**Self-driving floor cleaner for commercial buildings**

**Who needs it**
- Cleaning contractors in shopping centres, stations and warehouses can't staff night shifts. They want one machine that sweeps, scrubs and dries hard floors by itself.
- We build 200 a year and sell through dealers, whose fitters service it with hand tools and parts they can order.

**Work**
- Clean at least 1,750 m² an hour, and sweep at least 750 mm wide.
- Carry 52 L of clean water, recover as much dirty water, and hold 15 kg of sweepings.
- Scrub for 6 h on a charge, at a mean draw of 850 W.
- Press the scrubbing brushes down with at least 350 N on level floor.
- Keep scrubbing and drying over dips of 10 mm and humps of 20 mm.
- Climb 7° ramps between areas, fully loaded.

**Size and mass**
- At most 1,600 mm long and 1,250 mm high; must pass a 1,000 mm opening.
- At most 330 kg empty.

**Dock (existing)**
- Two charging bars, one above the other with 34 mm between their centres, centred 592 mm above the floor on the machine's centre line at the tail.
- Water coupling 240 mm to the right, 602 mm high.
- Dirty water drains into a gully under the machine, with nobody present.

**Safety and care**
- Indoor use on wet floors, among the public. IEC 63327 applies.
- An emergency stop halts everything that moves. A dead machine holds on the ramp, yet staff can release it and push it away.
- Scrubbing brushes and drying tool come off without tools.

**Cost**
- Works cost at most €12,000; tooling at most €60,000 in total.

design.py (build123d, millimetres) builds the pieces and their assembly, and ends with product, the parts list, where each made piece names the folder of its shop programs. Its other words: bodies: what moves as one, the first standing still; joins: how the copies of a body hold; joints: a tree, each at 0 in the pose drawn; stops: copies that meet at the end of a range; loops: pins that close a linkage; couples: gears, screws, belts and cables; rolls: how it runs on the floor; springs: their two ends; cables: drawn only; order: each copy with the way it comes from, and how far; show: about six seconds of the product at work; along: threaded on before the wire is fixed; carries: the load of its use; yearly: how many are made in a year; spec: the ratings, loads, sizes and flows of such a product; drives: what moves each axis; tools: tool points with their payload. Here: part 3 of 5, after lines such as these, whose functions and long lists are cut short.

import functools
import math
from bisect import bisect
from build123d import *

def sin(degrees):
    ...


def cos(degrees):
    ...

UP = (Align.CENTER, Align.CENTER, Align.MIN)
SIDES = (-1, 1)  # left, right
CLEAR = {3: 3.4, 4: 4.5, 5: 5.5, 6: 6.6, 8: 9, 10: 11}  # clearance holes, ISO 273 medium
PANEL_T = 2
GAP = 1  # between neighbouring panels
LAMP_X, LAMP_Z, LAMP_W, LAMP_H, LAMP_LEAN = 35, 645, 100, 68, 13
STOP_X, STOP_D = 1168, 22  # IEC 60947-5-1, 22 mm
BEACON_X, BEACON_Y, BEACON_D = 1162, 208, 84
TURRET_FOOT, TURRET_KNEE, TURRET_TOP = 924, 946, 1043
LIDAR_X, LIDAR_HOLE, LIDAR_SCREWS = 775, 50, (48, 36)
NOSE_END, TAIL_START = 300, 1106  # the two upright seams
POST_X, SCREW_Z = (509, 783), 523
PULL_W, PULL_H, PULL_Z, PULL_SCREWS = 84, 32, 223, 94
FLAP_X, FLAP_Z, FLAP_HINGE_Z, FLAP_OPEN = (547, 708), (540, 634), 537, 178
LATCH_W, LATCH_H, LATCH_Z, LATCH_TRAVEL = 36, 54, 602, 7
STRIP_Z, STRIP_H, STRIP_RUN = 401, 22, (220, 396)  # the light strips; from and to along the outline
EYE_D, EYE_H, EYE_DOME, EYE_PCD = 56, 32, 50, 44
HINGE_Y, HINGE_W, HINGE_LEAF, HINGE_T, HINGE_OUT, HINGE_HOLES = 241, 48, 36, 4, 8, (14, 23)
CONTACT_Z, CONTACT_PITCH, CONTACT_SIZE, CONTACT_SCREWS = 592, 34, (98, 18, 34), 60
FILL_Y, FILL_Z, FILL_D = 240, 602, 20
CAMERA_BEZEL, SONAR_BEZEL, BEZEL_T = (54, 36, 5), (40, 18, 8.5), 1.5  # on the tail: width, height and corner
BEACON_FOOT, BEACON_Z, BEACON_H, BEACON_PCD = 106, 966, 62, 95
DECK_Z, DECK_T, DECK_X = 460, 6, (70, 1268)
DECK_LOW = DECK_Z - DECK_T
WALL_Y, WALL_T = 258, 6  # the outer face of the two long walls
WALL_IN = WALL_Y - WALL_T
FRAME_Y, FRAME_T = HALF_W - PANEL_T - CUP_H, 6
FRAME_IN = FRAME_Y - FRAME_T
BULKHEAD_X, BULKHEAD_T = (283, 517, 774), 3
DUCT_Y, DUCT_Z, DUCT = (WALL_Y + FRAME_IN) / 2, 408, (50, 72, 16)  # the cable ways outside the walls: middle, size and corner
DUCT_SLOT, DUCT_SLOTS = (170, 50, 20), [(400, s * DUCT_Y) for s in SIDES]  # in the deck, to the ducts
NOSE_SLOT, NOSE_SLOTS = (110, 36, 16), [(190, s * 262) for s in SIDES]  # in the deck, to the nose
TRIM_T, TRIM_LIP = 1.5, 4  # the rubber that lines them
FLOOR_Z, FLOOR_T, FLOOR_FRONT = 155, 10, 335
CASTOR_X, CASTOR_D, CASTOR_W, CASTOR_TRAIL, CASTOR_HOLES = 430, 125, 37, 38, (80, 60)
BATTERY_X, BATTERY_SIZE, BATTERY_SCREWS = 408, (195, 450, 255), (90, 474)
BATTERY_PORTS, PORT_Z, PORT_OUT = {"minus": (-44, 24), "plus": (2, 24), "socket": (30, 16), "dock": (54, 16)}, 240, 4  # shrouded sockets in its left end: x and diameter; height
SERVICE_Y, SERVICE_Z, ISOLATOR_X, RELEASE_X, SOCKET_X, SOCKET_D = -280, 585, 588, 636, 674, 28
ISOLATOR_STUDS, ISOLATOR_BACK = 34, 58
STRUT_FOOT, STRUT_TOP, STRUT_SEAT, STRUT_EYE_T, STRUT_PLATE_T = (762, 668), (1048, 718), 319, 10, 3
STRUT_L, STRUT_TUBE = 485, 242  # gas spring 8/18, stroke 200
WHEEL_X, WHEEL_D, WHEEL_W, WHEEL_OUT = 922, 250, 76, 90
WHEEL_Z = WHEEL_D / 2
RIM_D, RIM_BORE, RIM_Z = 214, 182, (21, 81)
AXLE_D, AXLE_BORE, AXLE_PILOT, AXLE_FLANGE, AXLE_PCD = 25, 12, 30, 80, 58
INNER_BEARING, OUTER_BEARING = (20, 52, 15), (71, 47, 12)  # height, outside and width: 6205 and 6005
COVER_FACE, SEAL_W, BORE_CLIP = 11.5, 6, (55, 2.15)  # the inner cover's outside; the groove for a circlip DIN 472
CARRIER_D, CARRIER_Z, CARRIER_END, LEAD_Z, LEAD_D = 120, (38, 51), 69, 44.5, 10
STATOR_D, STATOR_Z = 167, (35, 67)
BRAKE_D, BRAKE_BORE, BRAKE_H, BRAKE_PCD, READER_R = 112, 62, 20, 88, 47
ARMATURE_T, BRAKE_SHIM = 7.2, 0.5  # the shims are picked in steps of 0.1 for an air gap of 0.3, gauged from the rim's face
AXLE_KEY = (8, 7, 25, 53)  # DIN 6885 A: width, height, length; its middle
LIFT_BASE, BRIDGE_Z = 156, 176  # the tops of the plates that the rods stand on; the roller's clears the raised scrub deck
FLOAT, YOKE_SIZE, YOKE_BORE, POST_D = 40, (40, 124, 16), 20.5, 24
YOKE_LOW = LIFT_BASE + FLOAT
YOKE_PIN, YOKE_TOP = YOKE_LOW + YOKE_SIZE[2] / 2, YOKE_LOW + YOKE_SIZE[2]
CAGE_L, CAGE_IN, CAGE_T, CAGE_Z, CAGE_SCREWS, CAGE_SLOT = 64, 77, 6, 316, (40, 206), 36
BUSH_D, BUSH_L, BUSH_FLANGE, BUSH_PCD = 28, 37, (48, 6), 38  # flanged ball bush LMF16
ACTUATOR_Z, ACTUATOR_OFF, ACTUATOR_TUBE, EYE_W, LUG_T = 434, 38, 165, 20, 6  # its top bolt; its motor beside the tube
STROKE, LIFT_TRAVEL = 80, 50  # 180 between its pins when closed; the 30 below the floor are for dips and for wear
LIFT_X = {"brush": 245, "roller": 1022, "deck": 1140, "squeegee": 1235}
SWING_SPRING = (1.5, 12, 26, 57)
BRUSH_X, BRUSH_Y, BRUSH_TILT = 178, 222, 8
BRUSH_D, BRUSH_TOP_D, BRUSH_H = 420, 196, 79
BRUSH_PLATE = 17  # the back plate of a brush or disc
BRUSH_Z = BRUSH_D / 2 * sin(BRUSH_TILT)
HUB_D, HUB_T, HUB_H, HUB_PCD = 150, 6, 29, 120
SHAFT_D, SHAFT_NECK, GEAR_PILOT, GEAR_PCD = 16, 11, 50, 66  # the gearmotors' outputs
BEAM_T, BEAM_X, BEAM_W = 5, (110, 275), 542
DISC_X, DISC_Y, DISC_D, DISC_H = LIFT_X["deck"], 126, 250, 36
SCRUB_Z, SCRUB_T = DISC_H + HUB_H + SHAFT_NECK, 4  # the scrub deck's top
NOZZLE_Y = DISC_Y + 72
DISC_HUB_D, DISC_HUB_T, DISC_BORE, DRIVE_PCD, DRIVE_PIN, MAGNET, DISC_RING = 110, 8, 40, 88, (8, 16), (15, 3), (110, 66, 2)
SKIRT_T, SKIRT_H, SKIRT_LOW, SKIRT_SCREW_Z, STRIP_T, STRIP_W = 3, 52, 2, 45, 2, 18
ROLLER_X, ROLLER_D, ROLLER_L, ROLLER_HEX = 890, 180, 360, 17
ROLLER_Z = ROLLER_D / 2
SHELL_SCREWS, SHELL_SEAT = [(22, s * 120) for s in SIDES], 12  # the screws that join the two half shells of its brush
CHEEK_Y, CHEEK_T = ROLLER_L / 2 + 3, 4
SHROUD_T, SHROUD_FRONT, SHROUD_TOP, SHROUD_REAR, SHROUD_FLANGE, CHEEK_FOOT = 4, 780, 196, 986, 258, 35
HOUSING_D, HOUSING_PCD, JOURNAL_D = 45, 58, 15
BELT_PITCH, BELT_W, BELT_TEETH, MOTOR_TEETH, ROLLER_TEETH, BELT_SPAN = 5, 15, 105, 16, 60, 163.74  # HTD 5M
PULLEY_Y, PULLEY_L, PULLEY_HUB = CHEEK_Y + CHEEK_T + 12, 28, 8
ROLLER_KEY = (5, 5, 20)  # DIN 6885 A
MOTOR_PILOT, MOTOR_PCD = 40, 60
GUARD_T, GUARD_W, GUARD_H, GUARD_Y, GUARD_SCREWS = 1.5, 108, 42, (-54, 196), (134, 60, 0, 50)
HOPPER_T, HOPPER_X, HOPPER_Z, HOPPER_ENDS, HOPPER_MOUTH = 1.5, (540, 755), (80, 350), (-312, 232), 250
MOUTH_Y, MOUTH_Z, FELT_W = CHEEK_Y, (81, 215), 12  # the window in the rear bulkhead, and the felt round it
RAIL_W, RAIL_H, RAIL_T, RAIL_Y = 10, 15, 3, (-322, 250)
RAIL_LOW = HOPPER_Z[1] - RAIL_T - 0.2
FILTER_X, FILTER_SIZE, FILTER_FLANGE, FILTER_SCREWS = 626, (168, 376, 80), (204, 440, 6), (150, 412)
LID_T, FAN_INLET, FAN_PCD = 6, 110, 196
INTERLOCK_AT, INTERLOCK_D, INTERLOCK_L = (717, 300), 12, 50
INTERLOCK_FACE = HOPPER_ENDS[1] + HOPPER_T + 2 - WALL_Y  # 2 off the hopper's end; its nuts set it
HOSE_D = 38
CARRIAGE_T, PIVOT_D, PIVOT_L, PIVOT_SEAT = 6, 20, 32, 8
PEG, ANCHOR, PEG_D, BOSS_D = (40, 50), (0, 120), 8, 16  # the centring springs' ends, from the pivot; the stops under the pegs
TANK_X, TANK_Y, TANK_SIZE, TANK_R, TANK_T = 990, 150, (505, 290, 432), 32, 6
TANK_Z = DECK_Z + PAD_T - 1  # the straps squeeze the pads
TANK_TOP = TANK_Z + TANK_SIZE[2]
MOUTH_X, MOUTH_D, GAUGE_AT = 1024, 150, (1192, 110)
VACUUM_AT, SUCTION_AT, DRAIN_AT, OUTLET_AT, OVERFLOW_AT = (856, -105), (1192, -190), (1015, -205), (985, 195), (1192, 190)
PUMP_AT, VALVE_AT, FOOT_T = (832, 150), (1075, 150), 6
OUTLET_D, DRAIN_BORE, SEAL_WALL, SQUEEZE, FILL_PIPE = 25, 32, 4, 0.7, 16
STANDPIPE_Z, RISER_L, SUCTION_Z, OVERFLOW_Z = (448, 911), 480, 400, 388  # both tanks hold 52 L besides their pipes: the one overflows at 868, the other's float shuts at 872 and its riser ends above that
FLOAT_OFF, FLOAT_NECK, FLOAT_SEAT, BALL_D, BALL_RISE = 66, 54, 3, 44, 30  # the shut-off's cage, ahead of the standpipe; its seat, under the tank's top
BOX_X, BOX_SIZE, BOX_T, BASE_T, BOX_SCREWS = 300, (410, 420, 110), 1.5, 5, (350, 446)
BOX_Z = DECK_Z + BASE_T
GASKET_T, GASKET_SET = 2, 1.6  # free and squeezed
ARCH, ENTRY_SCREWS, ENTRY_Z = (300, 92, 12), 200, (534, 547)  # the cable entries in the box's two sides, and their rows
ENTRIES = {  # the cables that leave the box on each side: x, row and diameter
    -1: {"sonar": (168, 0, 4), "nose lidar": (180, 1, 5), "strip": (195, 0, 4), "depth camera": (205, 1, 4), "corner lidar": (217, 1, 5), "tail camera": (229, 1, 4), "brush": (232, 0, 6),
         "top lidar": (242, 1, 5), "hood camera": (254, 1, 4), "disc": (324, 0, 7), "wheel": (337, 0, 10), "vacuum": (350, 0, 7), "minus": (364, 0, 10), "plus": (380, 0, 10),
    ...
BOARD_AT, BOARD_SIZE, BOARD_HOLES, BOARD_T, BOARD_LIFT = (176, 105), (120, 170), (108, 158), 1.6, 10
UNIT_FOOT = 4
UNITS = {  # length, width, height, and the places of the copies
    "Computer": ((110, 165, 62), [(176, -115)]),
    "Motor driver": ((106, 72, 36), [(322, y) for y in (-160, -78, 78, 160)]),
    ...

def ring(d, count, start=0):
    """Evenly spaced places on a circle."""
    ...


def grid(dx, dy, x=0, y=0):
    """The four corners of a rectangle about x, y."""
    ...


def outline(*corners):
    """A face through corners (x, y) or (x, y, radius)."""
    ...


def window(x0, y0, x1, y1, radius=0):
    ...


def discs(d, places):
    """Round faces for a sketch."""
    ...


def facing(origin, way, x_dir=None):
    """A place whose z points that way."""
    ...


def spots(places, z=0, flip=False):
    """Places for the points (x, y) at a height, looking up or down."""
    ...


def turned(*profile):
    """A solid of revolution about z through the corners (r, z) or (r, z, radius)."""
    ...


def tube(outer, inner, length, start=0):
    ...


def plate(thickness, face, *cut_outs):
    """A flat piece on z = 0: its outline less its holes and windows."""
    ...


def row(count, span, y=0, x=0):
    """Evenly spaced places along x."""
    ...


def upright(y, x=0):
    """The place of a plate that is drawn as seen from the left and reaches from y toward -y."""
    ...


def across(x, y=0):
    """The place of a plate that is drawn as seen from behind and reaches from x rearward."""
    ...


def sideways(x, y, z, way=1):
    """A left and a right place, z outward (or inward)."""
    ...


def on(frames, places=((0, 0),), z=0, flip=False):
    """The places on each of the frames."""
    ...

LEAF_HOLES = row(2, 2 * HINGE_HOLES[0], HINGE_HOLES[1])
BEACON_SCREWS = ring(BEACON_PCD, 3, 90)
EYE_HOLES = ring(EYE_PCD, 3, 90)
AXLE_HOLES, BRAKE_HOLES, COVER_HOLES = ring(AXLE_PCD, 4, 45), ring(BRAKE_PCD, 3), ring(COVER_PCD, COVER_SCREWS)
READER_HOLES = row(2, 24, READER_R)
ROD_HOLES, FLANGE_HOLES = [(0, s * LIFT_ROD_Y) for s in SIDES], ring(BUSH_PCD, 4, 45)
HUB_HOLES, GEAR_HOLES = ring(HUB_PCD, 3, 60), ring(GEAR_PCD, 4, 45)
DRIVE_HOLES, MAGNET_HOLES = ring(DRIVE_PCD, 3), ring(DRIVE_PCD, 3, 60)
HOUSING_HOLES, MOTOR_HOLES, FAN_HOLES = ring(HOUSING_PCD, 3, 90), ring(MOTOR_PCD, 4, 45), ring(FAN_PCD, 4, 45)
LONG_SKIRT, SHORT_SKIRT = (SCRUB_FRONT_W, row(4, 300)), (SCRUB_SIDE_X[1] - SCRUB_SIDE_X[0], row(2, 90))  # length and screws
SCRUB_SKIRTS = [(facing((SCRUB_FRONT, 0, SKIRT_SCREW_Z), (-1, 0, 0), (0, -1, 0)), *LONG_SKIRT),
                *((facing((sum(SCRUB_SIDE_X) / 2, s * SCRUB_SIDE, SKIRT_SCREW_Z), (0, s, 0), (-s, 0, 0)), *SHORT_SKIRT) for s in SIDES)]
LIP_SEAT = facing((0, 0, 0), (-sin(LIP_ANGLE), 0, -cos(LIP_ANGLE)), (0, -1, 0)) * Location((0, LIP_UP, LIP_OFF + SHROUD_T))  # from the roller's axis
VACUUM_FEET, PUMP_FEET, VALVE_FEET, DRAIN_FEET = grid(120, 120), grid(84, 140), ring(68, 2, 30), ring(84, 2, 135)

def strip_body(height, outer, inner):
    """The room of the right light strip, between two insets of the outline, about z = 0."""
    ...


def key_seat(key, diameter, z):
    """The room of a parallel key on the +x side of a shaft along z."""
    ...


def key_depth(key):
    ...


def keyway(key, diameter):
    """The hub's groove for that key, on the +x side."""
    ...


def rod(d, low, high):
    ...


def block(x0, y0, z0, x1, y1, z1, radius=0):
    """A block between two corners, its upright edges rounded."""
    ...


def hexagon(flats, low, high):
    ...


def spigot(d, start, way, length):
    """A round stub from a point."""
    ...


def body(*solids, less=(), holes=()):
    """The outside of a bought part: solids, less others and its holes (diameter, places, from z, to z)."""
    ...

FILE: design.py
def make_outer_ring(bore, outside, width):
    r, land = outside / 2, bore / 2 + 0.16 * (outside - bore) + 0.05
    return turned((land, 0), (r - 0.5, 0), (r, 0.5), (r, width - 0.5), (r - 0.5, width), (land, width))


def make_grommet(pipe):
    """A pipe grommet; z = 0 is the tank's outside."""
    r, bore = pipe / 2 + SEAL_WALL + SQUEEZE / 2, (pipe - SQUEEZE) / 2
    return turned((bore, -2), (r + 3.5, -2), (r + 3.5, 0), (r, 0), (r, TANK_T), (r + 1, TANK_T + 1), (r - 1, TANK_T + 4), (bore, TANK_T + 4))


def make_edge_trim(size, wall):
    """A rubber channel that lines a window in a plate on z = 0."""
    length, width, radius = size
    with BuildPart() as trim:
        for inner, low, high, mode in ((-TRIM_T, -TRIM_T, wall + TRIM_T, Mode.ADD), (0, 0, wall, Mode.SUBTRACT)):
            with BuildSketch(Plane.XY.offset(low)):
                RectangleRounded(length + 2 * TRIM_LIP, width + 2 * TRIM_LIP, radius + TRIM_LIP)
                RectangleRounded(length + 2 * inner, width + 2 * inner, radius + inner, mode=Mode.SUBTRACT)
            extrude(amount=high - low, mode=mode)
    return trim.part


# ================================================================ Bought: wheels, motors and brushes
def make_tyre():
    low = WHEEL_OUT - WHEEL_W
    return turned((RIM_D / 2 + 0.05, low), (WHEEL_D / 2, low, 14), (WHEEL_D / 2, WHEEL_OUT, 14), (RIM_D / 2 + 0.05, WHEEL_OUT))


def make_stator():
    """Its core, and the winding heads on both sides."""
    low, high = STATOR_Z
    r, bore = STATOR_D / 2, CARRIER_D / 2 + 0.03
    return turned((bore, low), (bore + 4, low), (bore + 4, low - 9, 4), (r - 4, low - 9, 4), (r - 4, low), (r, low), (r, high), (r - 4, high), (r - 4, high + 9, 4), (bore + 4, high + 9, 4), (bore + 4, high), (bore, high))


def make_magnet_ring():
    return tube(RIM_BORE - 0.05, STATOR_D + 1, STATOR_Z[1] - STATOR_Z[0] + 4, STATOR_Z[0] - 2)


def make_brake_body():
    return body(tube(BRAKE_D, BRAKE_BORE, BRAKE_H), holes=[(CLEAR[5], BRAKE_HOLES, 0, BRAKE_H), (10, BRAKE_HOLES, 10, BRAKE_H)])


def make_brake_armature():
    return body(tube(BRAKE_D, BRAKE_BORE, ARMATURE_T, -ARMATURE_T), holes=[(CLEAR[4], BRAKE_HOLES, -8, 0), (8, BRAKE_HOLES, -8, -3)])


def make_encoder_reader():
    return body(block(-17, READER_R - 7, -7, 17, READER_R + 8, 0, 2), holes=[(CLEAR[3], READER_HOLES, -7, 0)])


def make_axle_plug():
    """z = 0 is the axle's inner end; the cable leaves toward +x."""
    return body(rod(AXLE_BORE - 0.1, 0, 14), turned((0, 0), (9, 0), (9, -19, 4), (0, -19)), spigot(14, (0, 0, -11), (1, 0, 0), 36))


def make_castor_plate():
    return body(block(-50, -42.5, -3, 50, 42.5, 0, 8), rod(64, -12, -3), holes=[(9, grid(*CASTOR_HOLES), -3, 0)])


def make_castor_fork():
    axle = CASTOR_D / 2 - FLOOR_Z
    with BuildPart() as fork:
        with BuildSketch(Plane.XZ):
            add(outline((-32, -20), (CASTOR_TRAIL - 12, axle - 14, 8), (CASTOR_TRAIL + 16, axle - 14, 8), (CASTOR_TRAIL + 16, -50), (32, -20)))
        extrude(amount=23, both=True)
        add(block(-40, -20, -FLOOR_Z, 70, 20, -24), mode=Mode.SUBTRACT)
        add([rod(70, -22, -12), spigot(12, (CASTOR_TRAIL, -23, axle), (0, 1, 0), 46)])
    return fork.part


def wheel(d, width, hub, bore):
    r, w = d / 2, width / 2
    return turned((bore / 2, -hub / 2), (bore, -hub / 2), (bore, -w), (r, -w, width / 6), (r, w, width / 6), (bore, w), (bore, hub / 2), (bore / 2, hub / 2))


def make_actuator_housing():
    """About its top pin, which lies along y."""
    half = EYE_W / 2
    return body(spigot(20, (0, -half, 0), (0, 1, 0), EYE_W), block(-10, -half, -14, 10, half, 0), block(-ACTUATOR_OFF - 18, -18, -44, 18, 18, -14, 12), rod(33, -ACTUATOR_TUBE, -44),
                spigot(34, (-ACTUATOR_OFF, 0, -44), (0, 0, -1), 58), less=[spigot(8.1, (0, -half, 0), (0, 1, 0), EYE_W), rod(20.2, -ACTUATOR_TUBE, -26)])


def make_actuator_rod():
    """About its pin, which lies along x."""
    return body(rod(20, -YOKE_SIZE[2] / 2, ACTUATOR_TUBE - 15), less=[spigot(8.1, (-11, 0, 0), (1, 0, 0), 22)])


def make_gearmotor(d, length):
    """z = 0 is its mounting face."""
    case = turned((11.1, -3), (GEAR_PILOT / 2, -3), (GEAR_PILOT / 2, 0), (41, 0), (41, 62), (d / 2, 62), (d / 2, length, 5), (0, length), (0, 10), (11.1, 10))
    return body(case, holes=[(5, GEAR_HOLES, 0, 10)])


def make_gear_output():
    end = 1 - SHAFT_NECK - HUB_H
    shaft = turned((3, end), (SHAFT_D / 2 - 0.5, end), (SHAFT_D / 2 - 0.02, end + 0.5), (SHAFT_D / 2 - 0.02, -SHAFT_NECK), (11, -SHAFT_NECK), (11, 9.9), (0, 9.9), (0, end + 18), (3, end + 18))
    return body(shaft, key_seat((5, 5, 20), SHAFT_D, end + 14))


def make_side_brush():
    """Its bristles as one cone under the back plate."""
    r, top = BRUSH_D / 2, BRUSH_TOP_D / 2
    return body(turned((r - 55, 0), (r, 0), (top - 4, BRUSH_H - 11), (top, BRUSH_H - 11), (top, BRUSH_H, 3), (20, BRUSH_H), (20, BRUSH_H - BRUSH_PLATE), (70, BRUSH_H - BRUSH_PLATE)),
                holes=[(6, HUB_HOLES, BRUSH_H - 13, BRUSH_H)])


def make_scrub_disc():
    """The groove in its back catches the water; spun outward under the lip, it can leave only by the holes, which lie just inside the bristles."""
    r, groove, floor = DISC_D / 2, NOZZLE_Y - DISC_Y, DISC_H - 10
    disc = turned((groove + 18, 0), (r, 0), (r - 6, DISC_H - BRUSH_PLATE), (r - 6, DISC_H), (groove + 10, DISC_H), (groove + 10, DISC_H - 2), (groove + 16, DISC_H - 2), (groove + 16, floor),
                  (groove - 10, floor), (groove - 10, DISC_H), (DISC_BORE / 2, DISC_H), (DISC_BORE / 2, DISC_H - BRUSH_PLATE), (groove + 18, DISC_H - BRUSH_PLATE))
    return body(disc, less=[tube(*DISC_RING, DISC_H - DISC_RING[2])], holes=[(DRIVE_PIN[0] + 1, DRIVE_HOLES, DISC_H - 13, DISC_H), (10, ring(2 * groove + 23, 12), 0, floor + 1)])


def make_disc_ring():
    """The steel ring in a scrub disc's back."""
    return body(tube(*DISC_RING, DISC_H - DISC_RING[2]), holes=[(DRIVE_PIN[0] + 1, DRIVE_HOLES, 0, DISC_H)])


def make_nozzle():
    return body(rod(10, -11, 0), hexagon(14, 0, 6), rod(9, 6, 26), less=[rod(4, -11, 26)])


def make_roller_brush():
    """One half shell: three rows of bristles on half a core with a hexagon bore."""
    with BuildPart() as roller:
        with BuildSketch():
            with PolarLocations(0, 3, 30):
                Rectangle(ROLLER_D, 14)
            Circle(ROLLER_D / 2, mode=Mode.INTERSECT)
            Circle(35)
            RegularPolygon(ROLLER_HEX / 2 + 0.1, 6, major_radius=False, mode=Mode.SUBTRACT)
            add(window(-ROLLER_D, -ROLLER_D, ROLLER_D, 0), mode=Mode.SUBTRACT)
        extrude(amount=ROLLER_L / 2, both=True)
        for x, z in SHELL_SCREWS:
            add([spigot(CLEAR[6], (x, 0, z), (0, 1, 0), SHELL_SEAT), spigot(11, (x, SHELL_SEAT, z), (0, 1, 0), 30), spigot(6, (-x, 0, z), (0, 1, 0), SHELL_SEAT)], mode=Mode.SUBTRACT)
    return roller.part


def make_roller_motor():
    """z = 0 is its mounting face."""
    return body(turned((4.1, 3), (MOTOR_PILOT / 2, 3), (MOTOR_PILOT / 2, 0), (40, 0), (40, -150, 5), (0, -150), (0, -12), (4.1, -12)), holes=[(5, MOTOR_HOLES, -10, 0)])

def make_roller_motor_shaft():
    end = PULLEY_Y + PULLEY_L - CHEEK_Y
    return body(rod(7.98, -11.9, end), less=[block(-5, -4, end - 16, -3.5, 4, end)])


def pitch_r(teeth):
    return teeth * BELT_PITCH / (2 * math.pi)


def make_pulley(teeth, bore, hub, phase=0):
    r, face = pitch_r(teeth) - 0.57, PULLEY_L - PULLEY_HUB - 3
    with BuildPart() as pulley:
        add(turned((bore / 2, 0), (r + 2, 0), (r + 2, 1.5), (r, 1.5), (r, face + 1.5), (r + 2, face + 1.5), (r + 2, face + 3), (hub / 2, face + 3), (hub / 2, PULLEY_L), (bore / 2, PULLEY_L)))
        with BuildSketch(Plane.XY.offset(1.5)):
            with PolarLocations(r, teeth, phase):
                SlotOverall(4.4, 3.2)
        extrude(amount=face, mode=Mode.SUBTRACT)
        if teeth == ROLLER_TEETH:
            extrude(keyway(ROLLER_KEY, JOURNAL_D), PULLEY_L, mode=Mode.SUBTRACT)
        add(spigot(4, (0, 0, PULLEY_L - PULLEY_HUB / 2), (-1, 0, 0), hub), mode=Mode.SUBTRACT)  # M4
    return pulley.part


def make_belt():
    """About the large pulley; the small one lies along +y."""
    big, small = pitch_r(ROLLER_TEETH), pitch_r(MOTOR_TEETH)
    lean = math.asin((big - small) / BELT_SPAN)
    wrap, run = big * (math.pi / 2 + lean), BELT_SPAN * math.cos(lean)

    def loop(out):
        a, b = (Vector(math.cos(lean), math.sin(lean)) * (r + out) for r in (big, small))
        b += Vector(0, BELT_SPAN)
        c, d = Vector(-b.X, b.Y), Vector(-a.X, a.Y)
        return Face(Wire([Edge.make_line(a, b), Edge.make_three_point_arc(b, (0, BELT_SPAN + small + out), c), Edge.make_line(c, d), Edge.make_three_point_arc(d, (0, -big - out), a)]))

    def tooth(s):
        angle = min(s, wrap) / big + max(s - wrap - run, 0) / small - math.pi / 2
        r, y = (small, BELT_SPAN) if s > wrap + run else (big, 0)
        along = s - wrap if wrap < s <= wrap + run else 0
        return (r - 1.1) * math.cos(angle) - along * math.sin(angle), y + (r - 1.1) * math.sin(angle) + along * math.cos(angle)

    teeth = [tooth(k * BELT_PITCH) for k in range(BELT_TEETH // 2 + 1)]
    with BuildPart() as belt:
        with BuildSketch():
            add(loop(1.17))
            add(loop(-0.57), mode=Mode.SUBTRACT)
            add(discs(2.8, teeth + [(-x, y) for x, y in teeth[1:]]))
        extrude(amount=BELT_W)
    return belt.part


# ================================================================ Bought: air and water
def make_filter():
    """z = 0 is the underside of its flange."""
    (length, width, deep), (long, wide, thick) = FILTER_SIZE, FILTER_FLANGE
    pleats = [block(-length / 2 + 8, y - 4, -deep, length / 2 - 8, y + 4, -8) for y, _ in row(19, width - 40)]
    return body(block(-long / 2, -wide / 2, 0, long / 2, wide / 2, thick, 10), block(-length / 2, -width / 2, -deep, length / 2, width / 2, 0, 3),
                less=[block(6 - length / 2, 6 - width / 2, 0, length / 2 - 6, width / 2 - 6, thick), *pleats], holes=[(CLEAR[6], grid(*FILTER_SCREWS), 0, thick)])


def make_blower():
    return body(block(-78, -78, 0, 78, 78, 3, 6), rod(160, 3, 68), block(0, 0, 8, 58, 110, 62), rod(80, 68, 92),
                less=[rod(FAN_INLET, 0, 58), block(3, 0, 11, 55, 110, 58)], holes=[(CLEAR[5], FAN_HOLES, 0, 3)])


def make_vacuum_motor():
    """It hangs under z = 0; its inlet takes the standpipe."""
    return body(block(-74, -74, -FOOT_T, 74, 74, 0, 12), turned((0, 0), (72, 0), (72, -72, 8), (45, -72), (45, -150, 6), (0, -150)), spigot(40, (0, 0, -40), (0, -1, 0), 92),
                less=[rod(HOSE_D + 0.1, -6, 0), rod(HOSE_D - 4, -60, 0), spigot(32, (0, 0, -40), (0, -1, 0), 92)], holes=[(CLEAR[6], VACUUM_FEET, -FOOT_T, 0)])


def make_float_cage():
    """About the standpipe, z = 0 on the tank's top. The air goes up through the seat above the ball, over and down the standpipe; it pulls off upward for rinsing."""
    r, here, pipe = FLOAT_NECK / 2, Location((-FLOAT_OFF, 0, 0)), STANDPIPE_Z[1] - TANK_TOP
    floor = ball_rest() - BALL_D / 2
    cage = [rod(BALL_D + 2, floor, -FLOAT_SEAT), *(block(-a, -b, floor + 8, a, b, -TANK_T - 4) for a, b in ((10, r), (r, 10))), rod(HOSE_D - 4, -FLOAT_SEAT, pipe)]
    return body(block(-FLOAT_OFF - r, -r, 2, r, r, pipe + 30, r - 1), here * rod(FLOAT_NECK, floor - 3, 2),
                less=[block(3 - FLOAT_OFF - r, 3 - r, pipe, r - 3, r - 3, pipe + 27, r - 4), rod(HOSE_D + 0.1, 2, pipe), *(here * room for room in cage)])


def ball_rest():
    """The height of the ball's middle on the floor of its cage."""
    return -FLOAT_SEAT - math.sqrt(BALL_D**2 - (HOSE_D - 4) ** 2) / 2 - BALL_RISE


def make_float_ball():
    with BuildPart() as ball:
        Sphere(BALL_D / 2)
    return ball.part


def valve_foot():
    return block(-38, -25, -FOOT_T, 38, 25, 0, 6)


def make_strainer():
    """It hangs under z = 0; its neck reaches up into the clean tank, and its cock shuts that off before the bowl is opened."""
    cock = [spigot(12, (0, 20, -18), (0, 1, 0), 14), block(-5, 30, -50, 5, 34, -14)]
    return body(valve_foot(), rod(OUTLET_D, 0, TANK_Z + TANK_T + 4 - DECK_LOW), turned((0, -FOOT_T), (25, -FOOT_T), (25, -76, 10), (0, -76)), spigot(10, (0, 0, -30), (-1, 0, 0), 40), *cock,
                less=[rod(OUTLET_D - 6, -60, 30), spigot(6, (0, 0, -30), (-1, 0, 0), 40)], holes=[(CLEAR[5], VALVE_FEET, -FOOT_T, 0)])


def make_pump():
    """It hangs under z = 0; its two barbs point rearward."""
    barbs = [spigot(10, (0, y, -30), (1, 0, 0), 48) for y in (0, OUTLET_AT[1] - PUMP_AT[1])]
    return body(block(-50, -78, -FOOT_T, 50, 78, 0, 6), block(-32, -15, -68, 32, 70, -FOOT_T, 6), spigot(58, (0, -15, -38), (0, -1, 0), 75), *barbs, holes=[(CLEAR[5], PUMP_FEET, -FOOT_T, 0)])


def make_water_valve():
    barbs = [spigot(10, (0, 0, -30), (-1, 0, 0), 38), *(spigot(10, (0, s * 11, -44), (0, 0, -1), 16) for s in SIDES)]
    return body(valve_foot(), block(-20, -20, -44, 20, 20, -FOOT_T, 4), spigot(30, (0, 20, -28), (0, 1, 0), 36), *barbs, holes=[(CLEAR[5], VALVE_FEET, -FOOT_T, 0)])


def make_drain_valve():
    """A ball valve with a straight bore, wider than the squeegee's port; its lever opens it without power."""
    lever = [spigot(14, (0, -26, -38), (0, -1, 0), 14), block(-6, -44, -44, 56, -40, -32)]
    return body(block(-38, -38, -FOOT_T, 38, 38, 0, 8), rod(56, -70, -FOOT_T), rod(HOSE_D, -95, TANK_Z + TANK_T + 4 - DECK_LOW), block(-76, -20, -64, -18, 20, -12, 4), *lever,
                less=[rod(DRAIN_BORE, -95, 30)], holes=[(CLEAR[5], DRAIN_FEET, -FOOT_T, 0)])


def make_housing_seal():
    """Three lengths of felt round the bulkhead's window, as seen from behind."""
    (low, high), wide = MOUTH_Z, MOUTH_Y + FELT_W
    return plate(SHROUD_FRONT - BULKHEAD_X[2] - BULKHEAD_T, window(-wide, low - 13, wide, high + FELT_W), window(-MOUTH_Y, 0, MOUTH_Y, high))


def felt(length):
    """A length of the thick felt that wipes the hopper, along x."""
    return block(-length / 2, -FELT_W / 2, 0, length / 2, FELT_W / 2, BULKHEAD_X[2] - HOPPER_X[1])


def make_tank_cap(vented=False):
    """A hollow rubber plug with a bead; z = 0 is the tank's top."""
    r = MOUTH_D / 2 + SQUEEZE
    plug = turned((0, 0), (r - 5, 0), (r - 5, -14), (r - 2, -14), (r + 0.8, -TANK_T - 2), (r, -TANK_T), (r, 0), (r + 7, 0), (r + 7, 8, 2), (0, 8))
    return body(plug, block(-40, -5, 8, 40, 5, 22, 4), holes=[(4, [(0, 25)], 0, 8)] * vented)


def make_fill_coupling():
    """z = 0 is the panel's outside."""
    r = FILL_PIPE / 2
    return body(turned((0, 26), (9, 26), (9, 18), (11, 18), (11, 6), (0, 6)), hexagon(27, 0, 6), rod(FILL_D, -12, 0), rod(FILL_PIPE, -46, -12), less=[rod(2 * r - 5, -46, 26)])


# ================================================================ Bought: electrics and sensors
def make_battery():
    """Two handles on top take a hoist's hooks."""
    length, width, height = BATTERY_SIZE
    feet = block(-60, -BATTERY_SCREWS[1] / 2 - 11, 0, 60, BATTERY_SCREWS[1] / 2 + 11, 4, 6)
    ports = [spigot(d, (x, -width / 2, PORT_Z), (0, -1, 0), PORT_OUT) for x, d in BATTERY_PORTS.values()]
    handles = [block(-65, y - 9, height, 65, y + 9, height + 36, 4) - block(-53, y - 9, height, 53, y + 9, height + 27) for y in (-160, 160)]
    return body(block(-length / 2, -width / 2, 0, length / 2, width / 2, height, 8), feet, *ports, *handles, holes=[(CLEAR[8], grid(*BATTERY_SCREWS), 0, 4)])


def make_isolator():
    """z = 0 is the panel's outside; behind it a rib stands between the two studs."""
    back = 15 - ISOLATOR_BACK
    return body(rod(56, back, -BULKHEAD_T), rod(STOP_D, -BULKHEAD_T, 11), block(-3, -10, 11, 3, 10, 36, 2), block(-1.5, -24, back - 22, 1.5, 24, back),
                *(spigot(10, (x, y, back), (0, 0, -1), 15) for x, y in row(2, ISOLATOR_STUDS)))


def cable_entry(side):
    """It fills an arch of the box's cover, whose origin it shares, and grips each cable in a split grommet."""
    (wide, high, radius), y, foot = ARCH, BOX_SIZE[1] / 2, BOX_Z + GASKET_SET
    with BuildPart() as entry:
        for near, far, out in ((y - 7, y, 8), (y, y + 7, -0.2)):
            with BuildSketch(Plane.XZ.offset(-side * near)):
                add(outline((-wide / 2 - out, 0), (wide / 2 + out, 0), (wide / 2 + out, high + out, radius + out), (-wide / 2 - out, high + out, radius + out)))
            extrude(amount=-side * (far - near))
        for x, _ in row(2, ENTRY_SCREWS):
            add(body(block(x - 8, side * (y + 4), 0, x + 8, side * (y + 22), 4, 3), holes=[(CLEAR[4], [(x, side * BOX_SCREWS[1] / 2)], 0, 4)]))
        with BuildSketch(Plane.XZ):
            add([face for x, level, d in ENTRIES[side].values() for face in discs(d + 0.2, [(x - BOX_X, ENTRY_Z[level] - foot)])])
        extrude(amount=BOX_SIZE[1], both=True, mode=Mode.SUBTRACT)
    return entry.part


def make_unit(name):
    """A boxed electronic unit on a foot with two ears."""
    length, width, height = UNITS[name][0]
    return body(block(-length / 2, -width / 2, 0, length / 2, width / 2, UNIT_FOOT, 3), block(12 - length / 2, -width / 2, 0, length / 2 - 12, width / 2, height, 2), holes=[(CLEAR[4], row(2, length - 12), 0, UNIT_FOOT)])


def make_standoff():
    return body(hexagon(5.5, 0, BOARD_LIFT), rod(3, -BASE_T + 0.5, 0), less=[rod(3, 3, BOARD_LIFT)])


def make_dome_lidar():
    """z = 0 is its back."""
    with BuildPart() as lidar:
        Cylinder(EYE_D / 2, EYE_H, align=UP)
        with Locations((0, 0, EYE_H)):
            Sphere(EYE_DOME / 2)
        with Locations(*EYE_HOLES):
            Cylinder(2, 9, align=UP, mode=Mode.SUBTRACT)
    return lidar.part


def make_top_lidar():
    top = 1110 - TURRET_TOP
    return body(block(-32.5, -32.5, 0, 32.5, 32.5, 39, 5), turned((0, 39), (23, 39), (23, 48), (19, 48), (19, top, 18), (0, top)), holes=[(3, grid(*LIDAR_SCREWS), 0, 7)])


def make_flanged(d, out, behind, depth, sunk=0):
    """A camera or a sonar: its barrel fills a wall's hole and its flange lies behind; z = 0 is the wall's outside."""
    face = [(d / 2 - 2.5, out), (d / 2 - 4, out - sunk), (0, out - sunk)] if sunk else [(d / 2 - 2, out + 1.5), (0, out + 1.5)]
    return turned((0, -depth), (d / 2, -depth), (d / 2, -behind - 2), (d / 2 + 3.5, -behind - 2), (d / 2 + 3.5, -behind), (d / 2, -behind), (d / 2, out), *face)


def make_bezelled(d, bezel, depth):
    """A camera or a sonar that goes in from outside and covers its hole with a flat bezel; z = 0 is the panel's outside."""
    width, height, radius = bezel
    return body(block(-width / 2, -height / 2, 0, width / 2, height / 2, BEZEL_T, radius), rod(d, -depth, 0), less=[rod(d - 4, BEZEL_T - 1, BEZEL_T)])


def make_switch(d, head, rise, depth):
    """A button, socket, switch or antenna with a threaded neck; z = 0 is the panel's outside."""
    return turned((0, -depth), (d / 2 - 1, -depth), (d / 2 - 1, -14), (d / 2, -14), (d / 2, 0), (head / 2, 0), (head / 2, rise / 2), (head / 2 - 2, rise / 2), (head / 2 - 3, rise), (0, rise))


def make_headlamp():
    """It shines toward -x; the origin is the middle of its lens."""
    with BuildPart() as lamp:
        with BuildSketch(Plane.YZ.offset(-20)):
            Ellipse(LAMP_W / 2 - 0.1, LAMP_H / 2 - 0.1)
        extrude(amount=52)
        split(bisect_by=Plane((0, 0, 0), z_dir=(cos(LAMP_LEAN), 0, -sin(LAMP_LEAN))))
    return lamp.part


def make_light_strip():
    return body(strip_body(STRIP_H, -0.5, PANEL_T + 0.05), strip_body(STRIP_H + 12, PANEL_T + 0.05, PANEL_T + 9))


def make_beacon():
    r = BEACON_D / 2
    return body(turned((0, 0), (BEACON_FOOT / 2, 0), (BEACON_FOOT / 2, 3), (r, 3), (r - 2, BEACON_H, 8), (0, BEACON_H)), holes=[(3.2, BEACON_SCREWS, 0, 3)])


def make_stop_body():
    return turned((0, -30), (STOP_D / 2 - 1, -30), (STOP_D / 2 - 1, -13), (STOP_D / 2, -13), (STOP_D / 2, 0), (14.75, 0), (14.75, 11), (8.1, 11), (8.1, -1), (0, -1))


def make_stop_head():
    return turned((0, 4), (8, 4), (8, 20), (20, 20), (20, 35, 4), (0, 39))


def make_interlock():
    """z = 0 is the right wall's outside."""
    return rod(INTERLOCK_D, INTERLOCK_FACE, INTERLOCK_FACE + INTERLOCK_L)


def make_contact_block():
    """z = 0 lies on the tail panel."""
    length, high, out = CONTACT_SIZE
    bars = [block(-length / 2, (s * CONTACT_PITCH - high) / 2, 0, length / 2, (s * CONTACT_PITCH + high) / 2, out, high / 2 - 1) for s in SIDES]
    return body(block(8 - length / 2, -CONTACT_PITCH / 2, 0, length / 2 - 8, CONTACT_PITCH / 2, 12), *bars, holes=[(5, row(2, CONTACT_SCREWS), 0, 10)])


# ================================================================ Bought: hinges, latches and struts
def knuckle(d, x0, x1):
    return spigot(d, (x0, 0, 0), (1, 0, 0), x1 - x0)


def make_hinge_leaf(middle):
    """About the pin, y along the leaf and z outward; the leaf with the middle knuckle carries the pin."""
    half, third, top = HINGE_W / 2, HINGE_W / 6, HINGE_T - HINGE_OUT
    spans = [(0.1 - third, third - 0.1)] if middle else [(-half, -third), (third, half)]
    parts = [block(-half, 5, -HINGE_OUT, half, HINGE_LEAF, top, 3), *(s for a, b in spans for s in (knuckle(12, a, b), block(a, 1, 1 - HINGE_OUT, b, 8, -2)))]
    return body(*parts, *([knuckle(5, -half, half)] if middle else []), less=[] if middle else [knuckle(5.1, -half, half)], holes=[(CLEAR[5], LEAF_HOLES, -HINGE_OUT, top)])


def make_flap_leaf(middle):
    """About the pin, which lies in the panel's outer face."""
    spans = [(-19.9, 19.9)] if middle else [(-60, -20), (20, 60)]
    parts = [block(-60, 3, -PANEL_T - 1, 60, 16, -PANEL_T), *(s for a, b in spans for s in (knuckle(5.2, a, b), block(a, 0.5, -PANEL_T - 1, b, 3, -PANEL_T)))]
    return body(*parts, *([knuckle(2.5, -60, 60)] if middle else []), less=[] if middle else [knuckle(2.6, -60, 60)])


def make_latch_case():
    """z = 0 is the flap's outside."""
    w, h = LATCH_W / 2, LATCH_H / 2
    return body(block(-w, -h, -14, w, h, 1, 2), block(-w - 8, -h, -PANEL_T - 2, w + 8, h, -PANEL_T), less=[block(-12.1, -14, -12, 12.1, 20, 1), block(-8.1, 0, -5.4, 8.1, h, -2.1)])


def make_latch_slider():
    tip = FLAP_Z[1] + GAP - LATCH_Z + LATCH_TRAVEL - 2
    return body(block(-12, LATCH_TRAVEL - 14, -11.9, 12, 20, -1), block(-8, 20, -5.3, 8, tip, -2.2), less=[block(-10, 2, -9, 10, 18, 0, 3)])


def make_pull():
    """z = 0 is the hatch's outside."""
    w, h = PULL_W / 2, PULL_H / 2
    return body(block(-w, -h, 0, w, h, 2, 3), block(-PULL_SCREWS / 2 - 6, -6, 0, PULL_SCREWS / 2 + 6, 6, 2, 5), block(2.7 - w, 2.7 - h, -22, w - 2.7, h - 2.7, 0, 2),
                less=[block(5 - w, 5 - h, -20, w - 5, h - 5, 2, 1)], holes=[(CLEAR[4], row(2, PULL_SCREWS), 0, 2)])


def make_catch():
    return body(block(-28, -9, 0, 28, 9, WALL_IN - HOPPER_ENDS[1] - HOPPER_T, 3), holes=[(4, row(2, 40), 0, 10)])


def strut_eye(x):
    return spigot(16, (x, 0, -STRUT_EYE_T / 2), (0, 0, 1), STRUT_EYE_T)


def make_strut_tube():
    """About its eye; it lies along +x."""
    return body(strut_eye(0), block(0, -4, -4, 24, 4, 4), knuckle(18, 20, 20 + STRUT_TUBE), less=[knuckle(8.1, 24, 20 + STRUT_TUBE), knuckle(15.1, 24, 10 + STRUT_TUBE)], holes=[(8.1, [(0, 0)], -6, 6)])


def make_strut_rod():
    piston = STRUT_L - STRUT_TUBE - 10
    return body(strut_eye(0), knuckle(8, 5, piston), knuckle(15, piston, piston + 10), holes=[(8.1, [(0, 0)], -6, 6)])


def make_star_knob(d=42, stud=8, length=15):
    neck, top = round(0.38 * d), round(0.71 * d)
    return body(rod(stud, -length, 0), rod(stud + 10, 0, neck), rod(d, neck, top), holes=[(round(0.36 * d), ring(d + 4, 6), neck, top)])


def make_swing_spring():
    return tube(SWING_SPRING[1], SWING_SPRING[1] - 2 * SWING_SPRING[0], math.dist(PEG, ANCHOR) - PEG_D)


# ================================================================ Where each copy sits, what it moves with, and how it gets there
AT, PLACE, BODIES, JOINS, JOINTS, STOPS, SPRINGS, DRIVES = {}, {}, {"frame": []}, [], [], [], [], []
HERE = [Location()]
ABOVE, BELOW, AHEAD, BEHIND = (0, 0, 1), (0, 0, -1), (-1, 0, 0), (1, 0, 0)
HAND = dict(zip(SIDES, ("left", "right")))


def fit(name, places, moves_with="frame"):
    """Notes more copies of a piece and gives their names."""
    names = [f"{name}-{len(AT.get(name, [])) + k + 1}" for k in range(len(places))]
    AT.setdefault(name, []).extend(places)
    PLACE.update(zip(names, places))
    BODIES.setdefault(moves_with, []).extend(names)
    return names


def xyz(vector):
    return [round(v, 4) + 0.0 for v in vector]


def way_of(place, local=ABOVE):
    return (place * Location(local)).position - place.position


def point(place, *local):
    return xyz((place * Location(local)).position)


def join(how, these, those):
    """Joins each of these to each of those."""
    JOINS.extend([a, b, how] for a in these for b in those)
    return these


def put(copies, way, travel=300, **words):
    return [{"put": copies, "from": xyz(way), "travel": travel, **words}]


def lead(copies, *moves):
    """A step for what comes in round a corner; the moves lead from its place outward."""
    return [{"put": copies, "path": [xyz(move) for move in moves if any(move)]}]


def first(copies):
    return [{"put": copies}]


def axial(copies, travel=60, local=ABOVE):
    """Steps that bring each copy in along its own axis."""
    ways = {}
    for name in copies:
        ways.setdefault(tuple(xyz(way_of(PLACE[name], local))), []).append(name)
    return [step for way, names in ways.items() for step in put(names, way, travel)]


def group(name, steps, way, travel=600):
    return [{"group": name, "steps": steps}, *put(["@" + name], way, travel)]


def joint(name, kind, base, at, axis, span=None, **words):
    """A joint that moves the body of its own name."""
    JOINTS.append({"name": name, "type": kind, "on": base, "moves": name, "at": xyz(at), "axis": xyz(axis), **({"range": span} if span else {}), **words})


def stop(name, at, a, b):
    STOPS.append({"joint": name, "at": at, "between": [a, b]})


def drive(name, by, rated, peak, speed, brake=False):
    DRIVES.append({"joint": name, "by": by, "rated": rated, "peak": peak, "speed": speed, "brake": brake})


def chassis():
    deck = fit("Main deck", spots([(0, 0)], DECK_LOW))
    walls = join("weld", fit("Left wall", [upright(-WALL_IN)]) + fit("Right wall", [upright(WALL_Y)]), deck)
    bulkheads = join("weld", [name for kind, x in zip(("Front", "Middle", "Rear"), BULKHEAD_X) for name in fit(f"{kind} bulkhead", [across(x)])], walls + deck)
    floor = join("weld", fit("Battery floor", spots([(0, 0)], FLOOR_Z)), walls + bulkheads[1:2])
    steps = first(deck) + put(walls, BELOW, 450) + put(bulkheads, BELOW, 450) + put(floor, BELOW)
    for s, x, bulkhead in ((1, BULKHEAD_X[1] + BULKHEAD_T, bulkheads[1]), (-1, BULKHEAD_X[2], bulkheads[2])):
        rail = fit("Hopper rail", [facing((x, sum(RAIL_Y) / 2, RAIL_LOW + RAIL_W / 2), (0, s, 0), (0, 0, 1))])
        steps += put(join("weld", rail, [bulkhead]), (0, -1, 0), 620)
    for s, wall_copy in zip(SIDES, walls):
        outriggers = join("weld", fit("Outrigger", [across(x - BULKHEAD_T / 2, s * DUCT_Y) for x in (NOSE_END, *POST_X, TAIL_START)]), [wall_copy, *deck])
        frame = join("weld", fit("Side frame", [upright(FRAME_Y if s > 0 else -FRAME_IN)]), outriggers + deck)
        steps += put(outriggers, (0, s, 0), 100) + put(frame, (0, s, 0), 60)
        steps += axial(join("weld", fit("Strut spacer", [sideways(STRUT_FOOT[0], FRAME_IN, STRUT_FOOT[1], -1)[s > 0]]), frame), 20)
    steps += put(join("weld", fit("Service panel", [Location((sum(FLAP_X) / 2, SERVICE_Y, DECK_Z))]), deck), ABOVE)
    steps += put(join("weld", fit("Actuator lug", [Location((0, 0, ACTUATOR_Z)) * upright(y, x) for x in LIFT_X.values() for y in (-EYE_W / 2 - 0.1, EYE_W / 2 + 0.1 + LUG_T)]), deck), BELOW, 500)
    steps += put(join("weld", fit("Lip bar", spots([(ROLLER_X, 0)], ROLLER_Z)), bulkheads[2:]), BEHIND, 60)
    passed = [across(x - BULKHEAD_T / 2, s * DUCT_Y) for s in SIDES for x in (*POST_X, *[TAIL_START] * (s > 0))]  # the outriggers that cables pass
    steps += axial(fit("Duct trim", on(passed, [(0, DUCT_Z)])), 20)
    return steps + axial(fit("Deck trim", spots(DUCT_SLOTS, DECK_LOW)) + fit("Nose trim", spots(NOSE_SLOTS, DECK_LOW)), 20)


def bearing(name, place, inner_with, outer_with):
    return fit(f"{name} inner ring", place, inner_with) + fit(f"{name} outer ring", place, outer_with)


def drive_wheel(s):
    name, hub = f"{HAND[s]} wheel", [sideways(WHEEL_X, WALL_Y, WHEEL_Z)[s > 0]]
    axle, carrier, stator = fit("Axle", hub), fit("Stator carrier", hub), fit("Stator", hub)
    rim, magnets, tyre, inner, outer = (fit(kind, hub, name) for kind in ("Rim", "Magnet ring", "Tyre", "Inner cover", "Outer cover"))
    seal, code = fit("Wheel seal", on(hub, z=COVER_FACE), name), fit("Encoder ring", on(hub, z=29.5), name)
    near, far = (bearing(kind, on(hub, z=size[0]), "frame", name) for kind, size in (("Inner bearing", INNER_BEARING), ("Outer bearing", OUTER_BEARING)))
    key = fit("Axle key", [hub[0] * facing((AXLE_D / 2 - key_depth(AXLE_KEY), 0, AXLE_KEY[3]), BEHIND, ABOVE)])
    clip = join("snap", fit("Axle circlip", on(hub, z=CARRIER_END + 0.05)), axle)
    bore_clip = join("snap", fit("Bore circlip", on(hub, z=INNER_BEARING[0] - 2.05), name), inner)
    brake, armature = fit("Brake", on(hub, z=CARRIER_Z[1])), fit("Brake armature", on(hub, z=RIM_Z[1] - 2 - BRAKE_SHIM), name)
    shims = fit("Brake shim", on(hub, BRAKE_HOLES, RIM_Z[1] - 2 - BRAKE_SHIM), name)
    reader = fit("Encoder reader", on(hub, z=CARRIER_Z[0]))
    for how, a, b in (("glue", stator, carrier), ("glue", magnets, rim), ("glue", tyre, rim), ("press", seal, inner), ("glue", code, inner), ("press", near[1:], inner), ("press", far[1:], outer)):
        join(how, a, b)
    out, inward = (0, s, 0), (0, -s, 0)
    steps = first(axle) + group(f"{name} inner cover", first(inner) + put(near, inward, 40) + put(bore_clip, inward, 30) + put(seal, inward, 30) + put(code, out, 30), out, 100) + axial(key, 30)
    steps += group(f"{name} stator", first(carrier) + put(reader, inward, 20) + axial(fit("Reader screw", on(hub, READER_HOLES, CARRIER_Z[0] - 7, True))) + put(stator, out, 60)
                   + put(brake, out, 60) + axial(fit("Brake screw", on(hub, BRAKE_HOLES, CARRIER_Z[1] + 10))), out, 100)
    # Three long M5 studs in the rim pass through the inner cover's holes and keep the magnets off the stator while a press lets the rim down; the screws then replace them
    steps += put(clip, out, 30) + group(f"{name} rim", first(rim) + put(magnets, out, 70) + put(tyre, out, 90), out, 100) + axial(fit("Cover screw", on(hub, COVER_HOLES, COVER_FACE, True), name))
    steps += group(f"{name} outer cover", first(outer) + put(far, inward, 40) + put(shims, inward, 10) + put(armature, inward, 30)
                   + axial(fit("Armature screw", on(hub, BRAKE_HOLES, RIM_Z[1] - 5 - BRAKE_SHIM, True), name)), out, 60)
    # Both covers go on with liquid gasket, and the bearings' outer rings go in with retaining compound, which aren't drawn
    steps += axial(fit("Cover screw", on(hub, COVER_HOLES, WHEEL_OUT - 4), name))
    joint(name, "hinge", "frame", hub[0].position, (0, -1, 0))
    drive(name, stator + magnets, 35, 65, 500, True)
    plug = join("glue", fit("Axle plug", on(hub, z=-WALL_T)), axle)
    return group(name, steps + put(plug, inward, 30), out, 150) + axial(fit("Axle screw", on(hub, AXLE_HOLES, -WALL_T, True)))


def castor():
    top, axle = Location((CASTOR_X, 0, FLOOR_Z)), (CASTOR_X + CASTOR_TRAIL, 0, CASTOR_D / 2)
    parts = fit("Castor plate", [top]) + fit("Castor fork", [top], "castor swivel") + fit("Castor wheel", [facing(axle, (0, 1, 0))], "castor wheel")
    joint("castor swivel", "hinge", "frame", top.position, ABOVE)
    joint("castor wheel", "hinge", "castor swivel", axle, (0, -1, 0))
    return put(parts, BELOW) + axial(fit("Castor bolt", on([top], grid(*CASTOR_HOLES), -3, True)), 160)


def lift(tool, carried, seat, bolt, under):
    """A lift unit with what it carries: the steps that build that, the copy that the rods stand on, their bolt and the height of its head."""
    x, yoke_body, float_body = LIFT_X[tool], f"{tool} lift", f"{tool} float"
    rod_kind, foot = ("Short rod", BRIDGE_Z) if tool == "roller" else ("Guide rod", LIFT_BASE)
    base, middle, floor = (spots([(x, 0)], z) for z in (foot, YOKE_PIN, CAGE_Z))
    cage, yoke = fit("Lift cage", floor), fit("Yoke", middle, yoke_body)
    rods, clips = fit(rod_kind, on(base, ROD_HOLES), float_body), fit("Rod circlip", on(middle, ROD_HOLES, YOKE_SIZE[2] / 2), float_body)
    actuator = fit("Actuator", spots([(x, 0)], ACTUATOR_Z)) + fit("Actuator rod", middle, yoke_body)
    steps = first(cage)
    for faces in (on(floor, ROD_HOLES, flip=True), on(floor, ROD_HOLES, CAGE_T)):  # back to back; their screws are tightened with the rod in them
        steps += axial(fit("Guide bush", faces), 40) + axial(fit("Bush screw", on(faces, FLANGE_HOLES[::2], BUSH_FLANGE[1])), 50)
    slider = carried + put(rods, ABOVE, 100) + axial(fit(bolt, on(base, ROD_HOLES, under, True), float_body), 120)
    if tool == "deck":  # the other tools bear on the floor with their weight at most
        springs = fit("Firm spring", on(spots([(x, 0)], SCRUB_Z), ROD_HOLES), float_body)
        SPRINGS.extend({"copy": name, "from": [float_body, point(PLACE[name], 0, 0, 0)], "to": [yoke_body, point(PLACE[name], 0, 0, YOKE_LOW - SCRUB_Z)]} for name in springs)
        slider += put(springs, ABOVE, 330)
    steps += group(f"{tool} carriage", slider + put(yoke, ABOVE, 200) + put(clips, ABOVE, 190), BELOW, 200) + put(actuator, ABOVE, 260)
    steps += axial(join("press", fit("Yoke pin", [middle[0] * facing((YOKE_SIZE[0] / 2, 0, 0), AHEAD)], yoke_body), yoke), 50, BELOW)
    joint(yoke_body, "slide", "frame", middle[0].position, ABOVE, [LIFT_TRAVEL - STROKE, LIFT_TRAVEL])
    joint(float_body, "slide", yoke_body, middle[0].position, ABOVE, [0, YOKE_LOW - foot], **({} if tool == "deck" else {"holds_by": "load"}))  # the floor pushes it up
    drive(yoke_body, actuator, 750, 1000, 10, True)
    stop(float_body, 0, clips[0], yoke[0])
    stop(float_body, YOKE_LOW - foot, seat, yoke[0])
    head, nut = sideways(x, EYE_W / 2 + 0.1 + LUG_T, ACTUATOR_Z)
    steps = [{"group": f"{tool} unit", "steps": steps}, *lead([f"@{tool} unit"], (25 * (tool == "roller"), 0, 0), (0, 0, -600))]  # the roller's housing goes up behind the lip bar
    by_window = [(48, 0, 0), (0, 0, -50), (0, -300, 0)] * (tool == "deck")  # the deck's cage stands between two others
    return steps + axial(fit("Cage screw", spots(grid(*CAGE_SCREWS, x), DECK_Z))) + lead(fit("Actuator bolt", [head]), (0, -50, 0), *by_window) + axial(fit("Actuator nut", [nut]), 30)


def spindle(name, carrier, seat, thickness, motor, torque, speed):
    """The steps for a gearmotor on its seat, and those for its hub and brush."""
    up, face = way_of(seat), on([seat], z=-SHAFT_NECK - HUB_H)
    unit = fit(f"{motor} gearmotor", [seat], carrier) + fit(f"{motor} gearmotor shaft", [seat], name)
    steps = put(unit, up, 80) + axial(fit("Gearmotor screw", on([seat], GEAR_HOLES, -thickness, True), carrier))
    screwed = axial(fit("Hub washer", on(face, flip=True), name), 100) + axial(fit("Hub screw", on(face, z=-2, flip=True), name), 100)
    joint(name, "hinge", carrier, seat.position, up)
    drive(name, unit, torque, 2.5 * torque, speed)
    if motor == "Brush":
        brush = first(fit("Side brush", on(face, z=-BRUSH_H), name)) + axial(fit("Brush hub", face, name), 20) + axial(fit("Brush bolt", on(face, HUB_HOLES, HUB_T), name), 20)
        return steps, group(name, brush, -up, 100) + screwed
    hub = fit("Disc hub", face, name)
    pins, magnets = join("press", fit("Drive pin", on(face, DRIVE_HOLES, DISC_HUB_T, True), name), hub), join("glue", fit("Disc magnet", on(face, MAGNET_HOLES), name), hub)
    floor = on(face, z=-DISC_H)
    disc = fit("Scrub disc", floor, name) + join("magnet", fit("Disc ring", floor, name), magnets)  # it pulls off by hand and slides out under the raised deck
    return steps + group(f"{name} hub", first(hub) + put(pins + magnets, -up, 20), -up, 60) + screwed, put(disc, -up, 14)


def skirts(kind, strip, screws, frames, moves_with, way=ABOVE):
    return axial(fit(kind, frames, moves_with), 20, way) + axial(fit(strip, on(frames, z=SKIRT_T), moves_with), 20, way) + axial(fit("Skirt screw", on(frames, screws, SKIRT_T + STRIP_T), moves_with), 20)

def side_brushes():
    beam = fit("Brush beam", [Location((LIFT_X["brush"], 0, LIFT_BASE))], "brush float")
    steps, brushes = first(beam), []
    for s in SIDES:
        seat = Location((BRUSH_X, s * BRUSH_Y, BRUSH_Z), (0, -BRUSH_TILT, 0)) * Location((0, 0, BRUSH_H + HUB_H + SHAFT_NECK))
        motor, brush = spindle(f"{HAND[s]} brush", "brush float", seat, BEAM_T, "Brush", 5, 600)
        steps, brushes = steps + motor, brushes + brush
    return lift("brush", steps, beam[0], "Rod bolt", -BEAM_T), brushes


def scrub_deck():
    top = [Location((DISC_X, 0, SCRUB_Z))]
    deck = fit("Scrub deck", top, "deck float")
    nozzles = on(top, [(0, s * NOZZLE_Y) for s in SIDES])
    steps, brushes = first(deck) + axial(fit("Nozzle", nozzles, "deck float"), 30) + axial(fit("Nozzle nut", on(nozzles, z=-SCRUB_T, flip=True), "deck float")), []
    steps += skirts("Long skirt", "Long strip", LONG_SKIRT[1], [SCRUB_SKIRTS[0][0]], "deck float") + skirts("Short skirt", "Short strip", SHORT_SKIRT[1], [p for p, *_ in SCRUB_SKIRTS[1:]], "deck float")
    for s in SIDES:
        motor, brush = spindle(f"{HAND[s]} disc", "deck float", Location((DISC_X, s * DISC_Y, SCRUB_Z)), SCRUB_T, "Disc", 8, 1440)
        steps, brushes = steps + motor, brushes + brush
    posts = fit("Deck post", on(top, ROD_HOLES), "deck float")
    return lift("deck", steps + put(posts, ABOVE, 60), posts[0], "Post bolt", SCRUB_Z - SCRUB_T - LIFT_BASE), brushes


def roller():
    housing, centre = "roller float", Location((ROLLER_X, 0, ROLLER_Z))
    line, right, left = centre * facing((0, 0, 0), (0, 1, 0), AHEAD), (0, 1, 0), (0, -1, 0)
    rotor = line * Location((0, BELT_SPAN, 0))
    shroud = fit("Shroud", [centre], housing)
    bridge = join("weld", fit("Roller bridge", [Location((LIFT_X["roller"], 0, BRIDGE_Z - CARRIAGE_T))], housing), shroud)
    cheeks = join("weld", fit("Left cheek", [centre * upright(-CHEEK_Y)], housing) + fit("Right cheek", [centre * upright(CHEEK_Y + CHEEK_T)], housing), shroud + bridge)
    steps = first(shroud) + put(bridge, BEHIND, 40) + put(cheeks[:1], left, 40) + put(cheeks[1:], right, 40)
    shaft = fit("Roller shaft", [line], "roller")
    shells = [line * Rotation(0, 0, turn) for turn in (0, 180)]
    halves, screws = fit("Roller brush", shells, "roller"), fit("Shell screw", [shell * facing((x, SHELL_SEAT, z), (0, 1, 0)) for shell in shells for x, z in SHELL_SCREWS], "roller")
    steps += group("roller brush", first(halves[:1]) + axial(halves[1:], 30, (0, 1, 0)) + axial(screws, 100), BELOW, 220) + put(shaft, right, 450)
    for s in SIDES:
        seat = [centre * facing((0, s * (CHEEK_Y + CHEEK_T), 0), (0, s, 0), (-s, 0, 0))]
        cup, rings = fit("Bearing housing", seat, housing), bearing("Roller bearing", on(seat, z=-CHEEK_T), "roller", housing)
        join("press", rings[1:], cup)
        join("press", rings[:1], shaft)
        steps += group(f"{HAND[s]} roller bearing", first(cup) + put(rings, (0, -s, 0), 30), (0, s, 0), 70) + axial(fit("Housing screw", on(seat, HOUSING_HOLES, 6), housing))
        steps += skirts("Short skirt", "Short strip", SHORT_SKIRT[1], [seat[0] * Location((0, SKIRT_SCREW_Z - ROLLER_Z, 0))], housing)
    steps += skirts("Long skirt", "Long strip", LONG_SKIRT[1], [centre * facing((SHROUD_REAR + SHROUD_T - ROLLER_X, 0, SKIRT_SCREW_Z - ROLLER_Z), BEHIND, right)], housing)
    motor = fit("Roller motor", on([rotor], z=CHEEK_Y), housing) + fit("Roller motor shaft", on([rotor], z=CHEEK_Y), "roller motor")
    steps += put(motor, left, 60) + axial(fit("Motor screw", on([rotor], MOTOR_HOLES, CHEEK_Y + CHEEK_T), housing))
    steps += axial(fit("Roller key", [line * facing((JOURNAL_D / 2 - key_depth(ROLLER_KEY), 0, PULLEY_Y + PULLEY_L / 2), BEHIND, ABOVE)], "roller"), 30)
    for kind, axis, name, depth in (("Roller pulley", line, "roller", JOURNAL_D / 2), ("Motor pulley", rotor, "roller motor", 3.5)):
        steps += put(fit(kind, on([axis], z=PULLEY_Y), name), right, 50) + axial(fit("Set screw", [axis * facing((-depth - 5, 0, PULLEY_Y + PULLEY_L - PULLEY_HUB / 2), AHEAD)], name), 40)
        joint(name, "hinge", housing, axis.position, right)
    steps += [{"put": fit("Belt", on([line], z=PULLEY_Y + 2.5), housing), "in_place": "wound"}]
    steps += axial(fit("Belt guard", on([line], z=CHEEK_Y + CHEEK_T), housing)) + axial(fit("Foot screw", on([line], grid(*GUARD_SCREWS), CHEEK_Y + CHEEK_T + GUARD_T), housing))
    drive("roller", motor, 4.5, 11, 3200)
    # The lift is let down as the brush wears, to a radius of 60, and the skirts wear down with it
    return lift("roller", steps, bridge[0], "Rod bolt", -CARRIAGE_T) + skirts("Lip", "Long strip", LONG_SKIRT[1], [centre * LIP_SEAT], "frame", (0, -1, 0))
